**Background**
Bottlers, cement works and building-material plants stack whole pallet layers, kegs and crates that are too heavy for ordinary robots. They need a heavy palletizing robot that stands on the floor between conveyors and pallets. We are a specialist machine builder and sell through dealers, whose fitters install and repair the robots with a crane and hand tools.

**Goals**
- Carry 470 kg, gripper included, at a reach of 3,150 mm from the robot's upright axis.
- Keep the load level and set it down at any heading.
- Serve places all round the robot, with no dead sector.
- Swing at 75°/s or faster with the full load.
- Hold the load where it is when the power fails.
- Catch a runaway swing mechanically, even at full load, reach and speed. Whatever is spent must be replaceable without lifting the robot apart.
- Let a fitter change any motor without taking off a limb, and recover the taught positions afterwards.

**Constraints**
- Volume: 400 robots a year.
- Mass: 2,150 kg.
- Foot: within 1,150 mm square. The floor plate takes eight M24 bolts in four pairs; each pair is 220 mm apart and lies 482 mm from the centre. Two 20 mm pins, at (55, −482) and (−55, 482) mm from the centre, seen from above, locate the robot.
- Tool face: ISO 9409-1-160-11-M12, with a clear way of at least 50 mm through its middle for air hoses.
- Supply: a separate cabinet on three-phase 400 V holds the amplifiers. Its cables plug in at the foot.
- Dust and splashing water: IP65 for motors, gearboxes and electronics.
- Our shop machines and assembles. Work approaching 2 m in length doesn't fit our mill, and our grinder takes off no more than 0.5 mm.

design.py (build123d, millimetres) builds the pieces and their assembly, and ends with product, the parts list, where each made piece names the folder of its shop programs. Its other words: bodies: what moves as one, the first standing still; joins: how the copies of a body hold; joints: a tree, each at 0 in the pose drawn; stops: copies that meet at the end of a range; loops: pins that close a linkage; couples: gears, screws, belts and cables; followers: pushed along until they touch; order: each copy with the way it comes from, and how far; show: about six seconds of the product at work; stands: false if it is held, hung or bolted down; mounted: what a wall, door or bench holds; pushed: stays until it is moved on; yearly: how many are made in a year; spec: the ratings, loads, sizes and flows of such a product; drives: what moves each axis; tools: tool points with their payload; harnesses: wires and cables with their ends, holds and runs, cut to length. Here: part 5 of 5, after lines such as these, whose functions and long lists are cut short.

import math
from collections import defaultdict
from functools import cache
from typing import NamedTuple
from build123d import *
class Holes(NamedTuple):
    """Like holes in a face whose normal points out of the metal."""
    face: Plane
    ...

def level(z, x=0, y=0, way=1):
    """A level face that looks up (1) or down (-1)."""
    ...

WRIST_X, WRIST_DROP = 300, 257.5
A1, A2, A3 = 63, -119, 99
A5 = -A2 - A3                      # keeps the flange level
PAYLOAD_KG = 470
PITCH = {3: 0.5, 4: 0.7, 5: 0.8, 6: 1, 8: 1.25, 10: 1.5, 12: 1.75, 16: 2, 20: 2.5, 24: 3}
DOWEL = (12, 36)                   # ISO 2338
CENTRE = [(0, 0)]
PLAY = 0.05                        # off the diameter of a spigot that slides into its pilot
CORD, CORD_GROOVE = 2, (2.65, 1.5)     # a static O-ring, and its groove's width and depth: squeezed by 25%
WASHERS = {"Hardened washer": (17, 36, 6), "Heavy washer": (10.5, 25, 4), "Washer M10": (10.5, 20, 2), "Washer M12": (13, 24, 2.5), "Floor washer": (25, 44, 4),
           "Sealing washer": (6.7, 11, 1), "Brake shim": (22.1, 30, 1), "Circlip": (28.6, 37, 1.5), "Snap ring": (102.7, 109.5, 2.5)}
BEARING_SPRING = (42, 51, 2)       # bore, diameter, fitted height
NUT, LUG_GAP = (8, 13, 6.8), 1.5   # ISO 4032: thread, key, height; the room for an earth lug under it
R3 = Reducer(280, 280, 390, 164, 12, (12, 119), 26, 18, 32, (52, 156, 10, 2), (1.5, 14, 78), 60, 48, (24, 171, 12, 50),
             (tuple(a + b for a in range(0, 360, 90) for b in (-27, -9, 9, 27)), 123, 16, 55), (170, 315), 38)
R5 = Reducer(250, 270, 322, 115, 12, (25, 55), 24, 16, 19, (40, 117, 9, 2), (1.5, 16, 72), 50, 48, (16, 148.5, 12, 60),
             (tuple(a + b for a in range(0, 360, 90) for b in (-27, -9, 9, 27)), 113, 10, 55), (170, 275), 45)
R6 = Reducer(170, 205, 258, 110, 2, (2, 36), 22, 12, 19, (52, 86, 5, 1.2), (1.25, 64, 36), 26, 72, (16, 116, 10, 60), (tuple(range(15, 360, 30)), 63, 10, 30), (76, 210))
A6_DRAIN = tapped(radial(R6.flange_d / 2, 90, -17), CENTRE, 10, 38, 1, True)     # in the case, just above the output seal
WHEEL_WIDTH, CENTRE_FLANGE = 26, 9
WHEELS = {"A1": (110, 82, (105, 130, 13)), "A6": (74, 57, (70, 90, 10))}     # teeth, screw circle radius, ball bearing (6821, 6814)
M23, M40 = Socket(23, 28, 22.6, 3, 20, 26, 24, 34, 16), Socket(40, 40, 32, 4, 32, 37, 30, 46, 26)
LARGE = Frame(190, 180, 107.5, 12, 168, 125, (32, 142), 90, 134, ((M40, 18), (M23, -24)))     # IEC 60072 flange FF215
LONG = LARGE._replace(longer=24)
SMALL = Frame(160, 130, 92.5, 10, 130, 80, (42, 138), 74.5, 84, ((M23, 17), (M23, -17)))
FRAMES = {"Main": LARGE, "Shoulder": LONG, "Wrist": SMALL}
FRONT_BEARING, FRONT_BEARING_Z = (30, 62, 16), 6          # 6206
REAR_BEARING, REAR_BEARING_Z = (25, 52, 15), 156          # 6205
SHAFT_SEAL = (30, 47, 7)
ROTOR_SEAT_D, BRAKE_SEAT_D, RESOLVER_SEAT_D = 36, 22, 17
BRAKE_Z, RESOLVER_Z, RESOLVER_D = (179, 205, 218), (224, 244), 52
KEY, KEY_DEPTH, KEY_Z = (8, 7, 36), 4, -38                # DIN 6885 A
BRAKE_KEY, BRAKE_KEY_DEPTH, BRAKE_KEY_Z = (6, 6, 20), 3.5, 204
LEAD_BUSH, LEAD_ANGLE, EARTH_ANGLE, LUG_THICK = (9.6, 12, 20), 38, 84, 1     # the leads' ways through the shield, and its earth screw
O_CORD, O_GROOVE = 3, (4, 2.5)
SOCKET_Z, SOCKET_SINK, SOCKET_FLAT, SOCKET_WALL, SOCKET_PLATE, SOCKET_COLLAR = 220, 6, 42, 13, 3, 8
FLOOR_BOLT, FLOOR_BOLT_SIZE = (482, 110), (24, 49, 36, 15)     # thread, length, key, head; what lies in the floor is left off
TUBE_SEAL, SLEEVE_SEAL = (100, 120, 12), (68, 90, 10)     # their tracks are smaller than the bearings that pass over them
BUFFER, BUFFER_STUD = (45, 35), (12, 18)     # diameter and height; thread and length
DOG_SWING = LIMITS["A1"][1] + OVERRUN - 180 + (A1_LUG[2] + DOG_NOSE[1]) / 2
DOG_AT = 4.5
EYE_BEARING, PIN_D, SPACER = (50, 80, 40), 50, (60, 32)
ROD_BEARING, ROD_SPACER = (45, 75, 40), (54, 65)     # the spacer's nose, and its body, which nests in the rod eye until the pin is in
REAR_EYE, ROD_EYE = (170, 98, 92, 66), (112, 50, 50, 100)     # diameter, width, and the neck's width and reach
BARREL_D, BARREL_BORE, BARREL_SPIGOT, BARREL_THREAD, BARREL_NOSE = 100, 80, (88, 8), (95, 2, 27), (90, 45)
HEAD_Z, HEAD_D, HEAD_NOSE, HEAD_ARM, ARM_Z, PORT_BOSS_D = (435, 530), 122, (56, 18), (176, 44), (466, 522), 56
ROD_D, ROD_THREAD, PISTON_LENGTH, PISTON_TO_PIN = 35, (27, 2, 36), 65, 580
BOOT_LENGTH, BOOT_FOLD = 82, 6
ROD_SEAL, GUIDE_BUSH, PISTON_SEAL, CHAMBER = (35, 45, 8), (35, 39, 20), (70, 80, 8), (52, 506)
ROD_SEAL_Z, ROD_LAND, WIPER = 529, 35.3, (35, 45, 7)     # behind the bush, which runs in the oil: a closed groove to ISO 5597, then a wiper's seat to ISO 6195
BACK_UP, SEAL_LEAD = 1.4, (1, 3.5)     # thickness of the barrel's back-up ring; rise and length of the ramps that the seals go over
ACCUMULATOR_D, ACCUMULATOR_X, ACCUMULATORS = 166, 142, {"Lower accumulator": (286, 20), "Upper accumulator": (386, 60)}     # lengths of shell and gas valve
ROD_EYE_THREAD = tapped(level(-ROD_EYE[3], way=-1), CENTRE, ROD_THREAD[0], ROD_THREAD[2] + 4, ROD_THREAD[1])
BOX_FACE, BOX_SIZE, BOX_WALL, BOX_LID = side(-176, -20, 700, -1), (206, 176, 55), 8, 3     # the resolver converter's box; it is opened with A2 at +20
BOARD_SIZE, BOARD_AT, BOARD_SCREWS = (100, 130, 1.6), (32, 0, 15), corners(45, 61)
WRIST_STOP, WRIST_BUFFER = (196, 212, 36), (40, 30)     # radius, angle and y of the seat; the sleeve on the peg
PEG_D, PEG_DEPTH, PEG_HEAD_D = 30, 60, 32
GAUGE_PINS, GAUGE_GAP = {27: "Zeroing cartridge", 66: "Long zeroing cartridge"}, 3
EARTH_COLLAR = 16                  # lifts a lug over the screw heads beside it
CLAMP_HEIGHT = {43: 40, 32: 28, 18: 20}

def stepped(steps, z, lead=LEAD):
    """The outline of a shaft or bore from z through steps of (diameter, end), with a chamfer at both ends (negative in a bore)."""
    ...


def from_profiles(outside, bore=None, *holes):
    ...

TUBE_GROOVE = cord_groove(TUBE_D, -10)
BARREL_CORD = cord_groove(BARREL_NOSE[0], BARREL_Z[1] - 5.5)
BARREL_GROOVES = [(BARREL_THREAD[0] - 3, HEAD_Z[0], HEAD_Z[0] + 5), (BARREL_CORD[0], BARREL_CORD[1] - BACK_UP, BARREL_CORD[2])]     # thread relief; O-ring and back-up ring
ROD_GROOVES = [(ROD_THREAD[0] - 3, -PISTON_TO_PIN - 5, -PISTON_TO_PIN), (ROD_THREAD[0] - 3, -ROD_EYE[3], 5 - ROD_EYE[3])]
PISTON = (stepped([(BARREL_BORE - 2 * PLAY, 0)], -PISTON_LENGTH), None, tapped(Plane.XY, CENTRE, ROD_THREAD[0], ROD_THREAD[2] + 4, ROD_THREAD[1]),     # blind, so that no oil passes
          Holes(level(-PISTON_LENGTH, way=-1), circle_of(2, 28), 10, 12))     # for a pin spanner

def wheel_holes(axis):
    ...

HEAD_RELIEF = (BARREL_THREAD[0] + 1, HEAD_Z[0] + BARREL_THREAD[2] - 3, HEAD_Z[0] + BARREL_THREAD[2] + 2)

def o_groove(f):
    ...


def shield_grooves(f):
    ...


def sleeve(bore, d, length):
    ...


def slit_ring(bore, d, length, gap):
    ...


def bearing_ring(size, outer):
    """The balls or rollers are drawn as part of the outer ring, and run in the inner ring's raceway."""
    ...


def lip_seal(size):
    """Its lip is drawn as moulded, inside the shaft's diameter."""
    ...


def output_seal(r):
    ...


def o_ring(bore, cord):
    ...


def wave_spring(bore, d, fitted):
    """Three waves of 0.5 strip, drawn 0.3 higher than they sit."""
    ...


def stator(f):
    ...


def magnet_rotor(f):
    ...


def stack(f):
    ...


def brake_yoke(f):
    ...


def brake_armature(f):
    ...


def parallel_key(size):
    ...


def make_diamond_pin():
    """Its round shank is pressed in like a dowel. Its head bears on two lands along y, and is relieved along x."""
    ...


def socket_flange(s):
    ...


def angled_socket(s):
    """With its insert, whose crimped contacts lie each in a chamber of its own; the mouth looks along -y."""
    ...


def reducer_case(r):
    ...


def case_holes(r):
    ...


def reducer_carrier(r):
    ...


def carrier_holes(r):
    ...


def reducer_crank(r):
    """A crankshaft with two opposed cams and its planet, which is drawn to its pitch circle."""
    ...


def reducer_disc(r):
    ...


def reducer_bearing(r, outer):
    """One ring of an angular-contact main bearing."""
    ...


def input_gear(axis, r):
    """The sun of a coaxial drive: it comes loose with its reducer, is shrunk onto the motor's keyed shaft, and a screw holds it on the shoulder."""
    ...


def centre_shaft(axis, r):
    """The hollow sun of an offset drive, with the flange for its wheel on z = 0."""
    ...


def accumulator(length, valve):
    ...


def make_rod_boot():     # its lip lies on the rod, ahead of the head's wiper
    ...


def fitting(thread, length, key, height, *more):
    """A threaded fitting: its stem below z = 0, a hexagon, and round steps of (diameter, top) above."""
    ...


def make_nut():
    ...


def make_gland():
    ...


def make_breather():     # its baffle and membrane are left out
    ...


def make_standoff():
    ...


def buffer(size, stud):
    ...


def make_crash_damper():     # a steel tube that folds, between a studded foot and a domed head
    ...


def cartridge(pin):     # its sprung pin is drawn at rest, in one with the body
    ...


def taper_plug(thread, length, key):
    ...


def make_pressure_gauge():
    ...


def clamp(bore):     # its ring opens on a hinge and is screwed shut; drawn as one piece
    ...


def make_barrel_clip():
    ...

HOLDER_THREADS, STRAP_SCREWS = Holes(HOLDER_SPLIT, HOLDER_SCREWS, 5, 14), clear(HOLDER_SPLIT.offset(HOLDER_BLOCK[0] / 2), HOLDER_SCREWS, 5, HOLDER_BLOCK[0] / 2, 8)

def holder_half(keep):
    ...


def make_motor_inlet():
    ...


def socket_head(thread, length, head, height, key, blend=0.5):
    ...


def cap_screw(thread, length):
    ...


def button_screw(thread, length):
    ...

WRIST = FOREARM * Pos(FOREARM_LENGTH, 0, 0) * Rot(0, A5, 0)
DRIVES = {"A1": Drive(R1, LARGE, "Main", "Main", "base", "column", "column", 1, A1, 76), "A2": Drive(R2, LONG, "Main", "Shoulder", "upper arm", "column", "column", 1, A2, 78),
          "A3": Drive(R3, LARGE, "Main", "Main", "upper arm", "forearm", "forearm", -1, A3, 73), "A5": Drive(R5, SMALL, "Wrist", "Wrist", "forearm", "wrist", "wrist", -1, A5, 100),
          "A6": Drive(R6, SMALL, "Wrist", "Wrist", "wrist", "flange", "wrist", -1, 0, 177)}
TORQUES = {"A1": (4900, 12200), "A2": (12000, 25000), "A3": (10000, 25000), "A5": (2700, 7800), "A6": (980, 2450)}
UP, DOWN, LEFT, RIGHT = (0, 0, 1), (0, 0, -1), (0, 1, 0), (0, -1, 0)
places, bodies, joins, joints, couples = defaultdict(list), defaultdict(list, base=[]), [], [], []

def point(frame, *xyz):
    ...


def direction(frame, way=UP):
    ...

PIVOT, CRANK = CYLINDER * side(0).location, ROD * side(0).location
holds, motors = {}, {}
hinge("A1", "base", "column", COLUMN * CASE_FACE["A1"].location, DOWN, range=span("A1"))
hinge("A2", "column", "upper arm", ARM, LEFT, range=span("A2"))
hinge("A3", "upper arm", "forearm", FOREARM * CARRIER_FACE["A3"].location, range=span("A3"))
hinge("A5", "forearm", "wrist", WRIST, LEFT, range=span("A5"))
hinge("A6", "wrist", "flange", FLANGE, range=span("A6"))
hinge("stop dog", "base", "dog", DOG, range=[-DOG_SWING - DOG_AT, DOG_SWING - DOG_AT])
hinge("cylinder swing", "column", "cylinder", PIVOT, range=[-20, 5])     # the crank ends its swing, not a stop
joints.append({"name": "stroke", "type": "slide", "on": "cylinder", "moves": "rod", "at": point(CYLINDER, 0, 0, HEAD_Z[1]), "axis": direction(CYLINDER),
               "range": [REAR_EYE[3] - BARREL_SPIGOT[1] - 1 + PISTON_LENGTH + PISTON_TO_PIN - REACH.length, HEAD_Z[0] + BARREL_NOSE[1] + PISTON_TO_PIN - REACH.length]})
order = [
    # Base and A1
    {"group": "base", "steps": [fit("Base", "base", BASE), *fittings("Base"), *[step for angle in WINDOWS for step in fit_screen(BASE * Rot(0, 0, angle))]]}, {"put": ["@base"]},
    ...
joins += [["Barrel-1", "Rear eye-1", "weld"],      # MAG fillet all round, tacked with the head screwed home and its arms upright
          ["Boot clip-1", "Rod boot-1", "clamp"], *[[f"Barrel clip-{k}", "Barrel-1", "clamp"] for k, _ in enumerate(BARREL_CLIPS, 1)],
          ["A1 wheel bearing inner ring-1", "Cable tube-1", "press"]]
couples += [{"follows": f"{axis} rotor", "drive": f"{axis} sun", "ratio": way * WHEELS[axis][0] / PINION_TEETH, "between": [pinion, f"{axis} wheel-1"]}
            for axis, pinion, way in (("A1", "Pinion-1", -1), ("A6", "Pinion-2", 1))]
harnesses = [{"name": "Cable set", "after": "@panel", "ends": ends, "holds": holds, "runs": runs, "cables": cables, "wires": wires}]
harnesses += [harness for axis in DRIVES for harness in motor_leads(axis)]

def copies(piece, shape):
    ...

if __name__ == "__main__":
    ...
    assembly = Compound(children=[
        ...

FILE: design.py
        *copies("A3 cycloidal disc", reducer_disc(R3)),  # A3 cycloidal disc
        *copies("A3 sun gear", input_gear("A3", R3)),  # A3 sun gear
        *copies("A3 main bearing inner ring", reducer_bearing(R3, False)),  # A3 main bearing inner ring
        *copies("A3 main bearing outer ring", reducer_bearing(R3, True)),  # A3 main bearing outer ring
        *copies("A3 output seal", output_seal(R3)),  # A3 output seal
        *copies("A3 carrier O-ring", o_ring(R3.rings[0], CORD)),  # A3 carrier O-ring
        *copies("A3 case O-ring", o_ring(R3.rings[1], CORD)),  # A3 case O-ring
        *copies("A5 reducer case", reducer_case(R5)),  # A5 reducer case
        *copies("A5 reducer carrier", reducer_carrier(R5)),  # A5 reducer carrier
        *copies("A5 crankshaft", reducer_crank(R5)),  # A5 crankshaft
        *copies("A5 cycloidal disc", reducer_disc(R5)),  # A5 cycloidal disc
        *copies("A5 sun gear", input_gear("A5", R5)),  # A5 sun gear
        *copies("A5 main bearing inner ring", reducer_bearing(R5, False)),  # A5 main bearing inner ring
        *copies("A5 main bearing outer ring", reducer_bearing(R5, True)),  # A5 main bearing outer ring
        *copies("A5 output seal", output_seal(R5)),  # A5 output seal
        *copies("A5 carrier O-ring", o_ring(R5.rings[0], CORD)),  # A5 carrier O-ring
        *copies("A5 case O-ring", o_ring(R5.rings[1], CORD)),  # A5 case O-ring
        *copies("A6 reducer case", reducer_case(R6)),  # A6 reducer case
        *copies("A6 reducer carrier", reducer_carrier(R6)),  # A6 reducer carrier
        *copies("A6 crankshaft", reducer_crank(R6)),  # A6 crankshaft
        *copies("A6 cycloidal disc", reducer_disc(R6)),  # A6 cycloidal disc
        *copies("A6 sun gear", centre_shaft("A6", R6)),  # A6 sun gear
        *copies("A6 main bearing inner ring", reducer_bearing(R6, False)),  # A6 main bearing inner ring
        *copies("A6 main bearing outer ring", reducer_bearing(R6, True)),  # A6 main bearing outer ring
        *copies("A6 output seal", output_seal(R6)),  # A6 output seal
        *copies("A6 carrier O-ring", o_ring(R6.rings[0], CORD)),  # A6 carrier O-ring
        *copies("A6 case O-ring", o_ring(R6.rings[1], CORD)),  # A6 case O-ring
        *copies("Main stator", stator(LARGE)),  # Main stator
        *copies("Main rotor", magnet_rotor(LARGE)),  # Main rotor
        *copies("Shoulder stator", stator(LONG)),  # Shoulder stator
        *copies("Shoulder rotor", magnet_rotor(LONG)),  # Shoulder rotor
        *copies("Main brake yoke", brake_yoke(LARGE)),  # Main brake yoke
        *copies("Main brake armature", brake_armature(LARGE)),  # Main brake armature
        *copies("Main motor O-ring", o_ring(o_groove(LARGE)[0], O_CORD)),  # Main motor O-ring
        *copies("Main shield O-ring", o_ring(shield_grooves(LARGE)[0][0], CORD)),  # Main shield O-ring
        *copies("Wrist stator", stator(SMALL)),  # Wrist stator
        *copies("Wrist rotor", magnet_rotor(SMALL)),  # Wrist rotor
        *copies("Wrist brake yoke", brake_yoke(SMALL)),  # Wrist brake yoke
        *copies("Wrist brake armature", brake_armature(SMALL)),  # Wrist brake armature
        *copies("Wrist motor O-ring", o_ring(o_groove(SMALL)[0], O_CORD)),  # Wrist motor O-ring
        *copies("Wrist shield O-ring", o_ring(shield_grooves(SMALL)[0][0], CORD)),  # Wrist shield O-ring

        *copies("Bearing 6206 inner ring", bearing_ring(FRONT_BEARING, False)),  # Bearing 6206 inner ring
        *copies("Bearing 6206 outer ring", bearing_ring(FRONT_BEARING, True)),  # Bearing 6206 outer ring
        *copies("Bearing 6205 inner ring", bearing_ring(REAR_BEARING, False)),  # Bearing 6205 inner ring
        *copies("Bearing 6205 outer ring", bearing_ring(REAR_BEARING, True)),  # Bearing 6205 outer ring
        *copies("A1 wheel bearing inner ring", bearing_ring(WHEELS["A1"][2], False)),  # A1 wheel bearing inner ring
        *copies("A1 wheel bearing outer ring", bearing_ring(WHEELS["A1"][2], True)),  # A1 wheel bearing outer ring
        *copies("A6 wheel bearing inner ring", bearing_ring(WHEELS["A6"][2], False)),  # A6 wheel bearing inner ring
        *copies("A6 wheel bearing outer ring", bearing_ring(WHEELS["A6"][2], True)),  # A6 wheel bearing outer ring
        *copies("Eye bearing inner ring", bearing_ring(EYE_BEARING, False)),  # Eye bearing inner ring
        *copies("Eye bearing outer ring", bearing_ring(EYE_BEARING, True)),  # Eye bearing outer ring
        *copies("Rod bearing inner ring", bearing_ring(ROD_BEARING, False)),  # Rod bearing inner ring
        *copies("Rod bearing outer ring", bearing_ring(ROD_BEARING, True)),  # Rod bearing outer ring
        *copies("Resolver stator", sleeve(33, RESOLVER_D - PLAY, RESOLVER_Z[1] - RESOLVER_Z[0])),  # Resolver stator
        *copies("Resolver rotor", sleeve(RESOLVER_SEAT_D, 32, RESOLVER_Z[1] - RESOLVER_Z[0])),  # Resolver rotor
        *copies("Main power socket", angled_socket(M40)),  # Main power socket
        *copies("Wrist power socket", angled_socket(M23)),  # Wrist power socket
        *copies("Signal socket", angled_socket(M23)),  # Signal socket
        *copies("M40 socket flange", socket_flange(M40)),  # M40 socket flange
        *copies("M23 socket flange", socket_flange(M23)),  # M23 socket flange
        *copies("Lead bush", sleeve(LEAD_BUSH[0], LEAD_BUSH[1] + 0.2, LEAD_BUSH[2])),  # Lead bush
        *copies("Cap plug", socket_head(16, 6, 20, 2, 8)),  # Cap plug
        *copies("Earth screw", cap_screw(4, 10)),  # Earth screw
        *copies("Dowel", from_profiles(stepped([DOWEL], 0))),  # Dowel
        *copies("Diamond pin", make_diamond_pin()),  # Diamond pin
        *copies("Drive key", parallel_key(KEY)),  # Drive key
        *copies("Brake key", parallel_key(BRAKE_KEY)),  # Brake key
        *copies("Shaft seal", lip_seal(SHAFT_SEAL)),  # Shaft seal
        *copies("Tube seal", lip_seal(TUBE_SEAL)),  # Tube seal
        *copies("Sleeve seal", lip_seal(SLEEVE_SEAL)),  # Sleeve seal
        *copies("Rod seal", lip_seal(ROD_SEAL)),  # Rod seal
        *copies("Rod wiper", lip_seal(WIPER)),  # Rod wiper
        *copies("Back-up ring", slit_ring(BARREL_CORD[0], BARREL_NOSE[0], BACK_UP, 1)),  # Back-up ring
        *copies("Piston seal", sleeve(PISTON_SEAL[0], PISTON_SEAL[1] + 1.6, PISTON_SEAL[2])),  # Piston seal
        *copies("Guide bush", sleeve(ROD_D + PLAY, GUIDE_BUSH[1] + PLAY, GUIDE_BUSH[2])),  # Guide bush
        *copies("Barrel O-ring", o_ring(BARREL_GROOVES[1][0], CORD)),  # Barrel O-ring
        *copies("Tube O-ring", o_ring(TUBE_GROOVE[0], CORD)),  # Tube O-ring
        *copies("Bearing spring", wave_spring(*BEARING_SPRING)),  # Bearing spring
        *copies("Hardened washer", sleeve(*WASHERS["Hardened washer"])),  # Hardened washer
        *copies("Heavy washer", sleeve(*WASHERS["Heavy washer"])),  # Heavy washer
        *copies("Washer M10", sleeve(*WASHERS["Washer M10"])),  # Washer M10
        *copies("Washer M12", sleeve(*WASHERS["Washer M12"])),  # Washer M12
        *copies("Floor washer", sleeve(*WASHERS["Floor washer"])),  # Floor washer
        *copies("Brake shim", sleeve(*WASHERS["Brake shim"])),  # Brake shim
        *copies("Circlip", slit_ring(*WASHERS["Circlip"], 20)),  # Circlip
        *copies("Snap ring", slit_ring(*WASHERS["Snap ring"], 6)),  # Snap ring
        *copies("Sealing washer", sleeve(*WASHERS["Sealing washer"])),  # Sealing washer
        *copies("Boot clip", sleeve(61.4, 63, 9)),  # Boot clip
        *copies("Rod boot", make_rod_boot()),  # Rod boot
        *copies("Lower accumulator", accumulator(*ACCUMULATORS["Lower accumulator"])),  # Lower accumulator
        *copies("Upper accumulator", accumulator(*ACCUMULATORS["Upper accumulator"])),  # Upper accumulator
        *copies("Pressure gauge", make_pressure_gauge()),  # Pressure gauge
        *copies("Safety valve", fitting(20, 12, 27, 12, (22, 30))),  # Safety valve
        *copies("Oil plug", taper_plug(16, 10, 8)),  # Oil plug
        *copies("Drain plug", taper_plug(10, 8, 5)),  # Drain plug
        *copies("Zeroing cartridge", cartridge(min(GAUGE_PINS))),  # Zeroing cartridge
        *copies("Long zeroing cartridge", cartridge(max(GAUGE_PINS))),  # Long zeroing cartridge
        *copies("Stop buffer", buffer(BUFFER, BUFFER_STUD)),  # Stop buffer
        *copies("Wrist buffer", sleeve(PEG_HEAD_D - 0.4, *WRIST_BUFFER)),  # Wrist buffer
        *copies("Crash damper", make_crash_damper()),  # Crash damper
        *copies("Breather", make_breather()),  # Breather
        *copies("Clamp 43", clamp(43)),  # Clamp 43
        *copies("Clamp 32", clamp(32)),  # Clamp 32
        *copies("Clamp 18", clamp(18)),  # Clamp 18
        *copies("Barrel clip", make_barrel_clip()),  # Barrel clip
        *copies("Cable gland", make_gland()),  # Cable gland
        *copies("Standoff", make_standoff()),  # Standoff
        *copies("Motor inlet", make_motor_inlet()),  # Motor inlet
        *copies("Data inlet", fitting(20, 12, 25, 4, (23, 24))),  # Data inlet
        *copies("Earth bolt", fitting(8, 22, *NUT[1:], (8, 26))),  # Earth bolt
        *copies("Earth stud", fitting(8, 12, NUT[1], EARTH_COLLAR, (8, EARTH_COLLAR + 11))),  # Earth stud
        *copies("Earth nut", make_nut()),  # Earth nut
        *copies("Conduit holder", holder_half(Keep.BOTTOM)),  # Conduit holder
        *copies("Conduit strap", holder_half(Keep.TOP)),  # Conduit strap
        *copies("Floor bolt", fitting(*FLOOR_BOLT_SIZE)),  # Floor bolt
        *copies("Screw M3x6", cap_screw(3, 6)),  # Screw M3x6
        *copies("Screw M3x10", cap_screw(3, 10)),  # Screw M3x10
        *copies("Screw M4x10", cap_screw(4, 10)),  # Screw M4x10
        *copies("Screw M4x12", cap_screw(4, 12)),  # Screw M4x12
        *copies("Screw M5x25", cap_screw(5, 25)),  # Screw M5x25
        *copies("Screw M6x16", cap_screw(6, 16)),  # Screw M6x16
        *copies("Screw M6x20", cap_screw(6, 20)),  # Screw M6x20
        *copies("Screw M6x80", cap_screw(6, 80)),  # Screw M6x80
        *copies("Screw M8x25", cap_screw(8, 25)),  # Screw M8x25
        *copies("Screw M8x100", cap_screw(8, 100)),  # Screw M8x100
        *copies("Screw M8x150", cap_screw(8, 150)),  # Screw M8x150
        *copies("Screw M8x200", cap_screw(8, 200)),  # Screw M8x200
        *copies("Screw M10x30", cap_screw(10, 30)),  # Screw M10x30
        *copies("Screw M10x40", cap_screw(10, 40)),  # Screw M10x40
        *copies("Screw M10x55", cap_screw(10, 55)),  # Screw M10x55
        *copies("Screw M10x60", cap_screw(10, 60)),  # Screw M10x60
        *copies("Screw M10x75", cap_screw(10, 75)),  # Screw M10x75
        *copies("Screw M12x40", cap_screw(12, 40)),  # Screw M12x40
        *copies("Screw M12x45", cap_screw(12, 45)),  # Screw M12x45
        *copies("Screw M12x50", cap_screw(12, 50)),  # Screw M12x50
        *copies("Screw M12x60", cap_screw(12, 60)),  # Screw M12x60
        *copies("Screw M16x40", cap_screw(16, 40)),  # Screw M16x40
        *copies("Screw M16x55", cap_screw(16, 55)),  # Screw M16x55
        *copies("Screw M16x65", cap_screw(16, 65)),  # Screw M16x65
        *copies("Screw M16x80", cap_screw(16, 80)),  # Screw M16x80
        *copies("Screw M16x220", cap_screw(16, 220)),  # Screw M16x220
        *copies("Button screw M5x12", button_screw(5, 12)),  # Button screw M5x12
        *copies("Button screw M6x10", button_screw(6, 10)),  # Button screw M6x10
        *copies("Button screw M8x20", button_screw(8, 20)),  # Button screw M8x20
    ])

ORANGE, BLACK = "#ff7708 paint", "#1b1b1d paint"
# The iron is EN-GJS-500-7, and the foundry delivers the A356 castings heat-treated to T6; neither has a word here
IRON, CAST_ALLOY, BAR_ALLOY, SHEET_ALLOY = "ductile iron", "aluminium A356", "aluminium 6061-T6", "aluminium 5052-H32"
SHEET, MILD, WELDABLE, CARBON = "steel DC01", "mild steel S235", "structural steel S355", "steel C45"
TOUGH, CASED, SHAFTING = "alloy steel 42CrMo4", "case-hardening steel 16MnCr5", "hardened shaft steel"
MADE = {
    "Base": (IRON, ORANGE),
    "Gear housing": (IRON, ORANGE),
    "Column": (IRON, ORANGE),
    "Upper arm": (IRON, ORANGE),
    "Forearm": (CAST_ALLOY, ORANGE),
    "Wrist housing": (CAST_ALLOY, ORANGE),
    "Front jacket": (SHEET, BLACK),
    "Rear jacket": (SHEET, BLACK),
    "Window screen": (SHEET, BLACK),
    "Seam strap": (MILD, BLACK),
    "Connector panel": (SHEET_ALLOY, BLACK),
    "Elbow cover": (SHEET_ALLOY, ORANGE),
    "Converter box": (BAR_ALLOY, BLACK),
    "Converter lid": (SHEET_ALLOY, BLACK),
    "Lid gasket": ("foam", "black rubber"),
    "Converter board": ("FR4", "green plastic"),
    "Cable tube": (WELDABLE, "steel"),
    "Wrist sleeve": (CARBON, "steel"),
    "Tool flange": (TOUGH, "nickel"),
    "Pinion": (CASED, "steel"),
    "A1 wheel": (CASED, "steel"),
    "A6 wheel": (CASED, "steel"),
    "Pinion washer": (CARBON, "steel"),
    "Motor shaft": (TOUGH, "steel"),
    "Shoulder motor shaft": (TOUGH, "steel"),
    "Bearing cap": (SHEET, "zinc steel"),
    "Shoulder motor housing": (CAST_ALLOY, BLACK),
    "Main motor housing": (CAST_ALLOY, BLACK),
    "Main motor shield": (BAR_ALLOY, BLACK),
    "Main motor cap": (CAST_ALLOY, BLACK),
    "Wrist motor housing": (CAST_ALLOY, BLACK),
    "Wrist motor shield": (BAR_ALLOY, BLACK),
    "Wrist motor cap": (CAST_ALLOY, BLACK),
    "Barrel": (WELDABLE, BLACK),
    "Rear eye": (WELDABLE, BLACK),
    "Cylinder head": (IRON, BLACK),
    "Piston": ("cast iron", "steel"),
    "Piston rod": (SHAFTING, "steel"),
    "Rod eye": (CARBON, BLACK),
    "Pivot pin": (TOUGH, "steel"),
    "Crank pin": (TOUGH, "blackened steel"),
    "Crank spacer": (CARBON, "blackened steel"),
    "Pin cover": (MILD, "zinc steel"),
    "Pivot spacer": (CARBON, "blackened steel"),
    "Pivot cap": (CARBON, "blackened steel"),
    "Eye cap": (CARBON, "zinc steel"),
    "Stop dog": (WELDABLE, "blackened steel"),
    "Stop peg": (TOUGH, "blackened steel"),
    "Zeroing post": (CARBON, "blackened steel"),
    "Zeroing notch": (TOUGH, "blackened steel"),
    "Gauge block": (CARBON, "blackened steel"),
}


def bought(name, material, finish=None, grams=None, threads=None):
    return {key: value for key, value in dict(bought=name, material=material, finish=finish or material, grams=grams, threads=threads).items() if value}


def bought_ring(bore, cord=CORD):
    return bought(f"ORING {bore:g}x{cord}", "rubber NBR", "black rubber")


def stem(d, length, pitch=None):
    return [{"male": True, "d": d, "pitch": pitch or PITCH[d], "from": [0, 0, 0], "to": [0, 0, -length]}]


def threads_of(*groups):
    return [{"male": False, "d": h.d, "pitch": h.pitch or PITCH[h.d], "from": point(h.face.location, *p, 0), "to": point(h.face.location, *p, -h.depth)} for h in groups for p in h.points]


def axial_thread(male, size, z0, z1):
    return {"male": male, "d": size[0], "pitch": size[1], "from": [0, 0, z0], "to": [0, 0, z1]}


pieces = {name: {"folder": name.lower().replace(" ", "_"), "material": material, "finish": finish} for name, (material, finish) in MADE.items()}
pieces["Barrel"]["threads"] = [axial_thread(True, BARREL_THREAD, BARREL_GROOVES[0][2], HEAD_Z[0] + BARREL_THREAD[2])]
pieces["Cylinder head"]["threads"] = [axial_thread(False, BARREL_THREAD, HEAD_Z[0], HEAD_RELIEF[1])]
pieces["Piston rod"]["threads"] = [axial_thread(True, ROD_THREAD, ROD_GROOVES[0][1], -PISTON_TO_PIN - ROD_THREAD[2]), axial_thread(True, ROD_THREAD, ROD_GROOVES[1][2], ROD_THREAD[2] - ROD_EYE[3])]
pieces["Piston"]["threads"], pieces["Rod eye"]["threads"] = threads_of(PISTON[2]), threads_of(ROD_EYE_THREAD)
pieces |= {name: {"bought": ("ISO7380 " if name.startswith("Button") else "ISO4762 ") + name.split()[-1]} for name in places if "crew M" in name}
pieces["Button screw M6x10"]["finish"] = pieces["Screw M10x40"]["finish"] = "zinc steel"
for axis, drive in DRIVES.items():
    r = drive.reducer
    unit = f"{'hollow ' * (axis in WHEELS)}two-stage cycloidal reducer {r.flange_d} x {r.length}, {TORQUES[axis][0]} N m"
    pieces |= {f"{axis} {part}": bought(unit, "steel") for part in ("crankshaft", "cycloidal disc", "main bearing inner ring", "main bearing outer ring")}
    pieces |= {f"{axis} reducer case": bought(unit, "steel", "blackened steel" if axis == "A2" else ORANGE, threads=threads_of(*{"A3": [case_holes(r)], "A6": [A6_DRAIN]}.get(axis, []))),
               f"{axis} reducer carrier": bought(unit, "steel", threads=threads_of(carrier_holes(r))),
               f"{axis} sun gear": bought(unit, "steel", threads=axis in WHEELS and threads_of(Holes(Plane.XY, wheel_holes(axis).points, 8, CENTRE_FLANGE))),
               f"{axis} output seal": bought(unit, "rubber FKM", "black rubber"),
               **{f"{axis} {part} O-ring": bought_ring(bore) for part, bore in zip(("carrier", "case"), r.rings) if bore}}
for size, rating, grams in (("Main", "44 N m, 26 A, 11 kW", (8400, 6400)), ("Shoulder", "55 N m, 31 A, 14 kW", (10000, 8500)), ("Wrist", "18 N m, 9 A, 4 kW", (6200, 2900))):
    motor = f"frameless servo motor {FRAMES[size].stator_d} x {stack(FRAMES[size])}, 400 V, {rating}, to 3600 rpm, with double-insulated thermistor"
    pieces |= {f"{size} stator": bought(motor, "steel", "copper", grams[0]), f"{size} rotor": bought(motor, "steel", grams=grams[1])}
for size, frame, rating, grams in (("Main", LARGE, "31 W, 110 N m", (2500, 900)), ("Wrist", SMALL, "24 W, 25 N m", (800, 380))):
    brake = f"permanent-magnet holding brake 24 V {rating}"
    pieces |= {f"{size} brake yoke": bought(brake, "steel", "zinc steel", grams[0]), f"{size} brake armature": bought(brake, "steel", grams=grams[1]),
               f"{size} motor O-ring": bought_ring(o_groove(frame)[0], O_CORD), f"{size} shield O-ring": bought_ring(shield_grooves(frame)[0][0])}
for name, unit in (("Bearing 6206", "ball bearing 6206-2RS C4 30x62x16"), ("Bearing 6205", "BEARING 6205"), ("A1 wheel bearing", "ball bearing 6821 105x130x13"),
                   ("A6 wheel bearing", "ball bearing 6814 70x90x10"), ("Eye bearing", "sealed cylindrical roller bearing NNF 5010 50x80x40"),
                   ("Rod bearing", "sealed cylindrical roller bearing NNF 5009 45x75x40")):
    pieces |= {f"{name} {which} ring": bought(unit, "steel") for which in ("inner", "outer")}
pieces |= {name: bought("{} {}x{}x{} NBR".format(kind, *size), "rubber NBR", "black rubber") for name, kind, size in (
    ("Tube seal", "radial lip seal", TUBE_SEAL), ("Sleeve seal", "radial lip seal", SLEEVE_SEAL),
    ("Rod wiper", "metal-cased rod wiper", WIPER), ("Piston seal", "hydraulic piston seal", PISTON_SEAL))}
pieces["Shaft seal"] = bought("radial lip seal {}x{}x{} FKM".format(*SHAFT_SEAL), "rubber FKM", "black rubber")
pieces |= {f"Clamp {bore}": bought(f"hinged conduit clamp {bore} with M8 stud", "aluminium", "zinc steel" if bore < 40 else "black plastic", threads=stem(8, 12)) for bore in CLAMP_HEIGHT}
pieces |= {
    "Resolver stator": bought("frameless resolver size 21", "steel", "copper", 160),
    "Resolver rotor": bought("frameless resolver size 21", "steel", grams=80),
    **{name: bought(f"angled M{s.d} {kind}, crimp contacts, with union nut", "zinc", "black paint", grams, [axial_thread(False, (s.collar, 1), SOCKET_PLATE + 0.5, SOCKET_COLLAR)])
       for name, s, kind, grams in (("Main power socket", M40, "power receptacle, 6 pins, 630 V 70 A", 260), ("Wrist power socket", M23, "power receptacle, 6 pins, 630 V 28 A", 80),
                                    ("Signal socket", M23, "signal receptacle, 12 pins", 80))},
    **{f"M{s.d} socket flange": bought(f"flange {s.flange} x {s.flange} with gasket, for an M{s.d} receptacle", "zinc", "black paint", threads=[axial_thread(True, (s.collar, 1), SOCKET_PLATE, SOCKET_COLLAR)]) for s in (M40, M23)},
    "Lead bush": bought("silicone lead bush {}x{}x{}".format(*LEAD_BUSH), "silicone", "black rubber"),
    "Cap plug": bought("blanking plug M16x1.5 with O-ring", "steel", "blackened steel", threads=stem(16, 6, 1.5)),
    "Earth screw": {"bought": "ISO4762 M4x10"},
    "Circlip": bought("circlip DIN 471 30x1.5", "spring steel", "blackened steel") | {"flexible": True},
    "Brake shim": bought("shim ring DIN 988 22x30, 0.8 to 1.2 thick", "steel"),
    "Heavy washer": bought("washer DIN 7349 10.5x25x4, 300 HV", "steel", "blackened steel"),
    **{name: {"bought": f"ISO7089 M{d}"} for name, d in (("Washer M10", 10), ("Washer M12", 12), ("Floor washer", 24))},
    "Floor bolt": bought("floor anchor M24 with hexagon head, class 8.8", "steel", "blackened steel"),
    "Rod seal": bought("polyurethane U-cup rod seal {}x{}x{}, 400 bar".format(*ROD_SEAL), "TPU", "blue plastic"),
    "Back-up ring": bought("split PTFE back-up ring 87x90x1.4", "PTFE", "white plastic") | {"flexible": True},
    "Dowel": {"bought": "ISO2338 {}x{}".format(*DOWEL)},
    "Diamond pin": bought("hardened diamond locating pin {}x{}, shank m6, relieved head e7".format(*DOWEL), "steel"),
    "Drive key": bought("parallel key DIN 6885 A 8x7x36", "steel"),
    "Brake key": bought("parallel key DIN 6885 A 6x6x20", "steel"),
    "Barrel O-ring": bought_ring(BARREL_GROOVES[1][0]),
    "Tube O-ring": bought_ring(TUBE_GROOVE[0]),
    "Bearing spring": bought("wave spring washer 42x51x0.5, 3.5 high when free", "spring steel", "steel") | {"flexible": True},
    "Hardened washer": bought("heavy hardened washer 17x36x6, 350 HV", "steel"),
    "Sealing washer": bought("bonded sealing washer 6.7x11x1", "steel", "zinc steel"),
    "Boot clip": bought("stepless hose clip 62 x 9", "stainless steel"),
    "Barrel clip": bought("band clamp 100 x 12 with cable eye", "stainless steel", "black plastic"),
    "Guide bush": bought("wrapped bronze bush 35x39x20", "bronze"),
    "Rod boot": bought(f"rod boot 35/56 x {BOOT_LENGTH}", "rubber NBR", "black rubber"),
    "Lower accumulator": bought("nitrogen diaphragm accumulator 3.5 l, 250 bar, with port seal", "steel", BLACK, 10500, stem(30, 14, 1.5)),
    "Upper accumulator": bought("nitrogen bladder accumulator 5 l, 250 bar, with port seal", "steel", BLACK, 14000, stem(30, 14, 1.5)),
    "Pressure gauge": bought("contact pressure gauge 40, 250 bar, opens under 120 bar, 24 V, M12 socket, with filling valve and port seal", "stainless steel", grams=200, threads=stem(20, 12, 1.5)),
    "Safety valve": bought("safety valve 210 bar, with port seal", "steel", "zinc steel", 130, stem(20, 12, 1.5)),
    "Oil plug": bought("magnetic taper plug DIN 906 M16x1.5, coated with sealant", "steel", "zinc steel", threads=stem(16, 10, 1.5)),
    "Drain plug": bought("magnetic taper plug DIN 906 M10x1, coated with sealant", "steel", "zinc steel", threads=stem(10, 8, 1)),
    **{name: bought(f"mastering gauge cartridge M8x1 with sprung pin of {pin} and cap", "steel", "zinc steel", threads=stem(8, 8, 1)) for pin, name in GAUGE_PINS.items()},
    "Stop buffer": bought("polyurethane buffer 45x35 with M12 stud, natural", "TPU", "#f0ead8 plastic", 110, stem(*BUFFER_STUD)),
    "Wrist buffer": bought("polyurethane sleeve 32x40x30, 90 Shore A", "TPU", "black plastic"),
    "Crash damper": bought("single-use crash damper 56x175 with M12 stud, 110 kN over a stroke of 125", "steel", "zinc steel", threads=stem(*BUFFER_STUD)),
    "Breather": bought("gearbox breather M16x1.5 with oil baffle, membrane and seal, IP67", "brass", "nickel", 45, stem(16, 10, 1.5)),
    "A1 carrier O-ring": bought("O-ring of 3 mm cord, 1030 round, NBR", "rubber NBR", "black rubber"),     # the stock size 325x3, drawn as it lies in its groove
    "Snap ring": bought("snap ring SW 105 for a shaft, 2.5 thick", "spring steel", "blackened steel") | {"flexible": True},
    "Conduit holder": bought("split conduit holder 31, half with screw tab", "aluminium", "black plastic", threads=threads_of(HOLDER_THREADS)),
    "Conduit strap": bought("split conduit holder 31, closing half", "aluminium", "black plastic"),
    "Cable gland": bought("EMC cable gland M12x1.5", "brass", "nickel", threads=stem(12, 6, 1.5)),
    "Standoff": bought("hexagon standoff M3x7, male and female", "brass", threads=stem(3, 4) + threads_of(Holes(level(BOARD_AT[2] - BOX_WALL), CENTRE, 3, 6))),
    "Motor inlet": bought("heavy-duty bulkhead connector 24B, modular, 690 V: 9 contacts of 70 A, 6 of 40 A, 10 of 10 A, and an earth rail", "aluminium", "grey paint", 420),
    "Data inlet": bought("M23 panel receptacle, 12 pins", "zinc", "nickel", 60, stem(20, 12, 1.5)),
    "Earth bolt": bought("earth bolt M8 with collar", "brass", threads=[*stem(8, 22), axial_thread(True, (8, PITCH[8]), NUT[2], 26)]),
    "Earth stud": bought("earth stud M8 with collar", "brass", threads=[*stem(8, 12), axial_thread(True, (8, PITCH[8]), EARTH_COLLAR, EARTH_COLLAR + 11)]),
    "Earth nut": {"bought": "ISO4032 M8"}}


def pose(a1, a2, a3, a6, seconds):
    return {"move": {"A1": a1 - A1, "A2": a2 - A2, "A3": a3 - A3, "A5": -a2 - a3 - A5, "A6": a6}, "seconds": seconds}


product = {
    "name": "Heavy palletizing robot, 470 kg",
    "yearly": 400,
    "pieces": pieces,
    "bodies": dict(bodies),
    "joins": joins,
    "joints": joints,
    "couples": couples,
    "followers": [{"joint": "stop dog", "between": ["Stop dog-1", "Gear housing-1"], "pushed": True}],
    "stops": [{"joint": "stop dog", "at": way * DOG_SWING - DOG_AT, "between": ["Stop dog-1", f"Crash damper-{k}"]} for k, way in enumerate((1, -1), 1)],
    "loops": [{"between": ["rod", "upper arm"], "at": point(CRANK, 0, 0, 0), "axis": direction(CRANK)}],
    "drives": [{"joint": axis, "by": [motors[axis]["stator"], motors[axis]["rotor"]], "rated": TORQUES[axis][0], "peak": TORQUES[axis][1], "speed": d.speed, "brake": True} for axis, d in DRIVES.items()],
    "tools": [{"on": "Tool flange-1", "at": point(WRIST, WRIST_X, 0, -WRIST_DROP), "payload_kg": PAYLOAD_KG}],
    "harnesses": harnesses,
    "order": order,
    "show": [pose(A1, -50, 110, 0, 1.3), pose(A1, -85, 85, 0, 1), pose(-50, -75, 65, 180, 1.8), pose(-50, -35, 65, 350, 1.2), pose(A1, A2, A3, 0, 2.2)],
    "stands": False,
    "mounted": ["Base-1", *[copy for copy in bodies["base"] if copy.startswith("Floor bolt")]],
    "spec": {"grams": 2150000, "volts": 400, "mates": [["Tool flange-1", "PCD 160"]],
             "ip": 65,     # of motors, gearboxes and the converter's box; the cable ways in the castings are open
             "loads": [{"on": "Tool flange-1", "newtons": round(PAYLOAD_KG * 9.81), "way": DOWN}, {"in": "Barrel-1", "bar": 210}]},
}
